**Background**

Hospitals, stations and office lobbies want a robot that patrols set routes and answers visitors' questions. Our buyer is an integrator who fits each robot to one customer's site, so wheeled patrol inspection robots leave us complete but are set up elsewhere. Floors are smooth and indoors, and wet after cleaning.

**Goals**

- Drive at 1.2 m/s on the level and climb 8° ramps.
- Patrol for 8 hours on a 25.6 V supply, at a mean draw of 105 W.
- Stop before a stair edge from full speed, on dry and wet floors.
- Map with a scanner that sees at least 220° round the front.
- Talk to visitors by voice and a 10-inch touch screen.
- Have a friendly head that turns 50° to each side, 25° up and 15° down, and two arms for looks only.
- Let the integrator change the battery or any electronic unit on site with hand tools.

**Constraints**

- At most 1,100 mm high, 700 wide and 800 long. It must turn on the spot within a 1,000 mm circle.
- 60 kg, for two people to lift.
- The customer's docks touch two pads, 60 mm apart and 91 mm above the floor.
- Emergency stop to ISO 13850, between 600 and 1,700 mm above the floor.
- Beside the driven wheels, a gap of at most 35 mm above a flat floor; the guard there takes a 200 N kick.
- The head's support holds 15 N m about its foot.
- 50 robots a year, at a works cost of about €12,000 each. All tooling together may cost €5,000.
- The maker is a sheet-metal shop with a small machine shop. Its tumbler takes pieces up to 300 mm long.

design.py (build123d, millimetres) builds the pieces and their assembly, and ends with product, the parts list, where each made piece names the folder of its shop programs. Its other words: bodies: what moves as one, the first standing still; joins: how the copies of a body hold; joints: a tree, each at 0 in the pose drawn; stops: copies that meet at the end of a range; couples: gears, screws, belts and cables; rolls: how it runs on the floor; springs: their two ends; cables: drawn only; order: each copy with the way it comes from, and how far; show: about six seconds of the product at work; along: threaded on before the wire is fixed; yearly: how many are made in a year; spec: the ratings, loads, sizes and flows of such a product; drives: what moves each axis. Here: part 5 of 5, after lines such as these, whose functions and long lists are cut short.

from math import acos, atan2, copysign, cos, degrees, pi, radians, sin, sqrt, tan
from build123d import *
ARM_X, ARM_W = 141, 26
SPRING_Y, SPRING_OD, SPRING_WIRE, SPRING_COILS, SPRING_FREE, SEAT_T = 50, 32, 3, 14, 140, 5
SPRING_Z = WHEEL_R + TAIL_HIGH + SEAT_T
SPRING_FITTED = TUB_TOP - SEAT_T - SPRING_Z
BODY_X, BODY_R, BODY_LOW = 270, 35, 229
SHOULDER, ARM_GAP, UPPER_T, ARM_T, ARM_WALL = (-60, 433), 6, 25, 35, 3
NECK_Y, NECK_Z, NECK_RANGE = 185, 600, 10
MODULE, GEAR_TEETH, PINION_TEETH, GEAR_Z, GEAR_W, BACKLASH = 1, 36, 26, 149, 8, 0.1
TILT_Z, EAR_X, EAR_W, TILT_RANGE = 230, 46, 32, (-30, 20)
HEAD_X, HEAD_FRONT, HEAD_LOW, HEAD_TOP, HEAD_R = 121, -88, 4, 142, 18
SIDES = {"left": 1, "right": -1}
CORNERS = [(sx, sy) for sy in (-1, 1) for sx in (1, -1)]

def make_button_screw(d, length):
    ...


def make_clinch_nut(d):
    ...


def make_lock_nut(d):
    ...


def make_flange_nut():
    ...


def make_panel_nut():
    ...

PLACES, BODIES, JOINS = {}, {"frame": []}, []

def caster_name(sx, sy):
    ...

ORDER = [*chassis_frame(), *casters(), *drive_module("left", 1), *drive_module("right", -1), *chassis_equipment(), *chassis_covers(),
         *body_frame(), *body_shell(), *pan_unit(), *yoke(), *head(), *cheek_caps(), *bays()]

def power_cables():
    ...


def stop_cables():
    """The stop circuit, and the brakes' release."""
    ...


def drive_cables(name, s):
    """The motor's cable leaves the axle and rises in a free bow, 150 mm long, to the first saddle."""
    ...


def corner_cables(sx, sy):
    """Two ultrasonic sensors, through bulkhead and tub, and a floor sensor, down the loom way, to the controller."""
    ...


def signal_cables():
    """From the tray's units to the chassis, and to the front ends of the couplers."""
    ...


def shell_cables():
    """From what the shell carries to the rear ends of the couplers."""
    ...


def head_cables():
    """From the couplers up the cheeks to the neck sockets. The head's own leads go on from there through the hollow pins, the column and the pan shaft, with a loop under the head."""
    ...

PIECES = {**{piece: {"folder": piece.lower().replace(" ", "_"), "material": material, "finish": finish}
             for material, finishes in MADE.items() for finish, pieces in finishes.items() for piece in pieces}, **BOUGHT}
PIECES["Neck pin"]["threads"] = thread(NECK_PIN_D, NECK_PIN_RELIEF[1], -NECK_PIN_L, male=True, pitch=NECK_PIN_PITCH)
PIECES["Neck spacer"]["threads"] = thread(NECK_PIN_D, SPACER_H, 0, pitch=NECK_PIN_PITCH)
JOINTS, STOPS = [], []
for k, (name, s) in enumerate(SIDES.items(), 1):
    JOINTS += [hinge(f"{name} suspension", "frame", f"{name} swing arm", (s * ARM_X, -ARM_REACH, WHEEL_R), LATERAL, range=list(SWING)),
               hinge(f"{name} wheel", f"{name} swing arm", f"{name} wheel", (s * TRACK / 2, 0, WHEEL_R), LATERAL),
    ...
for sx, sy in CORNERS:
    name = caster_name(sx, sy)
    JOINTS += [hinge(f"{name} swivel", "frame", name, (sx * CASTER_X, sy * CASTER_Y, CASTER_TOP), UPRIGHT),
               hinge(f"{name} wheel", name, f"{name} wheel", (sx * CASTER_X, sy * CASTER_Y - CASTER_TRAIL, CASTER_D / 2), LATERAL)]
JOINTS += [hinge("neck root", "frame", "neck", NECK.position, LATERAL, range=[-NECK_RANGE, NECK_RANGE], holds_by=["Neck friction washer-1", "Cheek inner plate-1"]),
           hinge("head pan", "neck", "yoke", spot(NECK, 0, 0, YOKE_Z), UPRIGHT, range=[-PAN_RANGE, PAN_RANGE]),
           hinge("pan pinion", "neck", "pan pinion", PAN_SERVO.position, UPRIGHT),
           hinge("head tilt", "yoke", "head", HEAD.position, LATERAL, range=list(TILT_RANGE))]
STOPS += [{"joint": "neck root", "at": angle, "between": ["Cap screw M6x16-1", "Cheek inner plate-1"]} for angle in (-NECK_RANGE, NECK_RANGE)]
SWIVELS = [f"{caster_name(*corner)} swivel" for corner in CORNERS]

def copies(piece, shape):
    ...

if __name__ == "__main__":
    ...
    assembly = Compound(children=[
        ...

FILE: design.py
        *copies("Clinch nut M5", make_clinch_nut(5)),  # Clinch nut M5
        *copies("Clinch nut M6", make_clinch_nut(6)),  # Clinch nut M6
        *copies("Flange nut", make_flange_nut()),  # Flange nut
        *copies("Lock nut M4", make_lock_nut(4)),  # Lock nut M4
        *copies("Lock nut M6", make_lock_nut(6)),  # Lock nut M6
        *copies("Lock nut M8", make_lock_nut(8)),  # Lock nut M8
        *copies("Panel nut", make_panel_nut()),  # Panel nut
        *copies("Yellow button screw M3x8", make_button_screw(3, 8)),  # Yellow button screw M3x8
        *copies("Yellow button screw M5x10", make_button_screw(5, 10)),  # Yellow button screw M5x10
        *copies("Yellow button screw M6x16", make_button_screw(6, 16)),  # Yellow button screw M6x16
    ])

product = {
    "name": "Wheeled patrol and guide robot",
    "yearly": 50,
    "pieces": PIECES,
    "bodies": BODIES,
    "joins": JOINS,
    "joints": JOINTS,
    "stops": STOPS,
    "couples": [{"follows": "pan pinion", "drive": "head pan", "ratio": -GEAR_TEETH / PINION_TEETH, "between": ["Pan pinion-1", "Pan gear-1"]}],
    "springs": [{"copy": f"Suspension spring-{k}", "from": [f"{name} swing arm", [s * ARM_X, SPRING_Y, SPRING_Z]], "to": ["frame", [s * ARM_X, SPRING_Y, SPRING_Z + SPRING_FITTED]]}
                for k, (name, s) in enumerate(SIDES.items(), 1)],
    "rolls": {"along": [0, -1, 0], "wheels": [[f"{name} wheel", f"Tyre-{k}"] for k, name in enumerate(SIDES, 1)]
              + [[f"{caster_name(*corner)} wheel", f"Caster wheel-{k}"] for k, corner in enumerate(CORNERS, 1)]},
    "drives": [*({"joint": f"{name} wheel", "by": [f"Motor stator-{k}", f"Motor rotor-{k}"], "rated": 5, "peak": 12, "speed": 810, "brake": True} for k, name in enumerate(SIDES, 1)),
               {"joint": "head pan", "by": ["Servo-1", "Servo horn-1"], "rated": 2.5, "peak": 6, "speed": 60},
               {"joint": "head tilt", "by": ["Servo-2", "Servo horn-2"], "rated": 2, "peak": 5, "speed": 45}],

    # Battery rail, 25.6 V (24 to 29.2) 40 A: pack, fuse, main switch (6 mm2), then two contactors in series to the servo drive, and the battery guard to the power board (6 mm2 too, 12 A).
    #   Pack, drive, board, charger, guard and release each return to a stud of their own on the negative busbar, which is never switched.
    #   The precharge module bridges the second contactor with 10 ohm (2.6 A), and closes it 0.3 s later, on a charged drive.
    #   The drive feeds each motor (8 A, 20 A peak) and reads its Hall sensors and encoder by the lead through the axle. Over 31 V its chopper switches in the braking resistor.
    #   The board's fused branches feed three converters, the chassis controller, the router and the amplifier.
    #   The computer halts at 12% of charge, by the pack's report. At 10% the battery guard cuts off the power board, so that the contactors drop too; charging closes it again.
    # Charge, 29.2 V 15 A: dock and socket feed the charge guard, whose diodes keep their bare contacts dead. Its fused output ends on the main switch's battery stud (6 mm2):
    #   a robot that is switched off charges, and stays dead.
    # 24 V 2 A, from the first 24 V converter: the safety relay (0.1 A), and through its contacts both contactor coils (0.25 A), the drive's safe-torque-off inputs and both brakes (0.9 A).
    #   Each brake's coil lies between the safety relay's brake contact and a low-side output of the drive, by way of its brake relay: either of the two closes the brake.
    # Release, 24 V 2 A: the fuse holder's tap (3 A) feeds the key switch, and that the second 24 V converter, which throws both poles of the brake relays over and lifts the brakes,
    #   with the stop pressed, the main switch off or the battery guard open. The last 10% of charge is four hours of release; a charger gives it too.
    #   The key's other contact opens the safety relay, so the motors stay dead.
    # 19 V 5 A, from its converter: the computer. By USB it feeds and reads camera, microphones, touch screen and inertial unit.
    # 12 V 10 A, from its converter: lidar (1 A), screen (0.7 A), both fans, and, through the safety relay's third contact, the two head servos (4 A at stall), which share one bus from the computer.
    #   Their torque limit is set to 1 N m, which is 13 N at the chin; the head's weight asks for 0.4.
    # 5 V 1 A, from the power board: both eye boards. The chassis controller feeds the eight corner sensors, the four side sensors and the four floor sensors, reads them by RS-485,
    #   and talks CAN to drive and pack.
    # Stop: both channels of the button open the safety relay. Its five contacts drop the two contactors, cut the head servos, cut the brakes' coils and take the drive's torque off,
    #   and it tells the controller. The charging socket's break contact lies in the same loop as the key's, so the robot can't drive while its lead is plugged in.
    #   The reset button works only while both contactors' mirror contacts, in series, report them open.
    "cables": [*power_cables(), *stop_cables(), *drive_cables("left", 1), *drive_cables("right", -1), *(c for corner in CORNERS for c in corner_cables(*corner)),
               *signal_cables(), *shell_cables(), *head_cables()],
    "order": ORDER,
    "show": [{"light": True, "move": {"roll": -300, "head tilt": -10}, "seconds": 1.2},
             {"move": {"head pan": 55, "head tilt": 0}, "seconds": 1},
             {"move": {"head pan": -55, "head tilt": 15}, "seconds": 1.5},
             {"move": {"head pan": 0, "head tilt": -25, **{swivel: 180 for swivel in SWIVELS}}, "seconds": 1},
             {"move": {"roll": 400, "head tilt": 0}, "seconds": 1.8}],
    "spec": {"grams": 60000,
             "size": [2 * (BODY_X + ARM_GAP + ARM_T), None, NECK_Z + TILT_Z + HEAD_TOP], "volts": 25.6, "run_hours": 8,
             "watts": 105,  # the mean of a patrol that drives for 60% of the time
             "loads": [{"joint": "neck root", "newton_metres": 15}]},
}
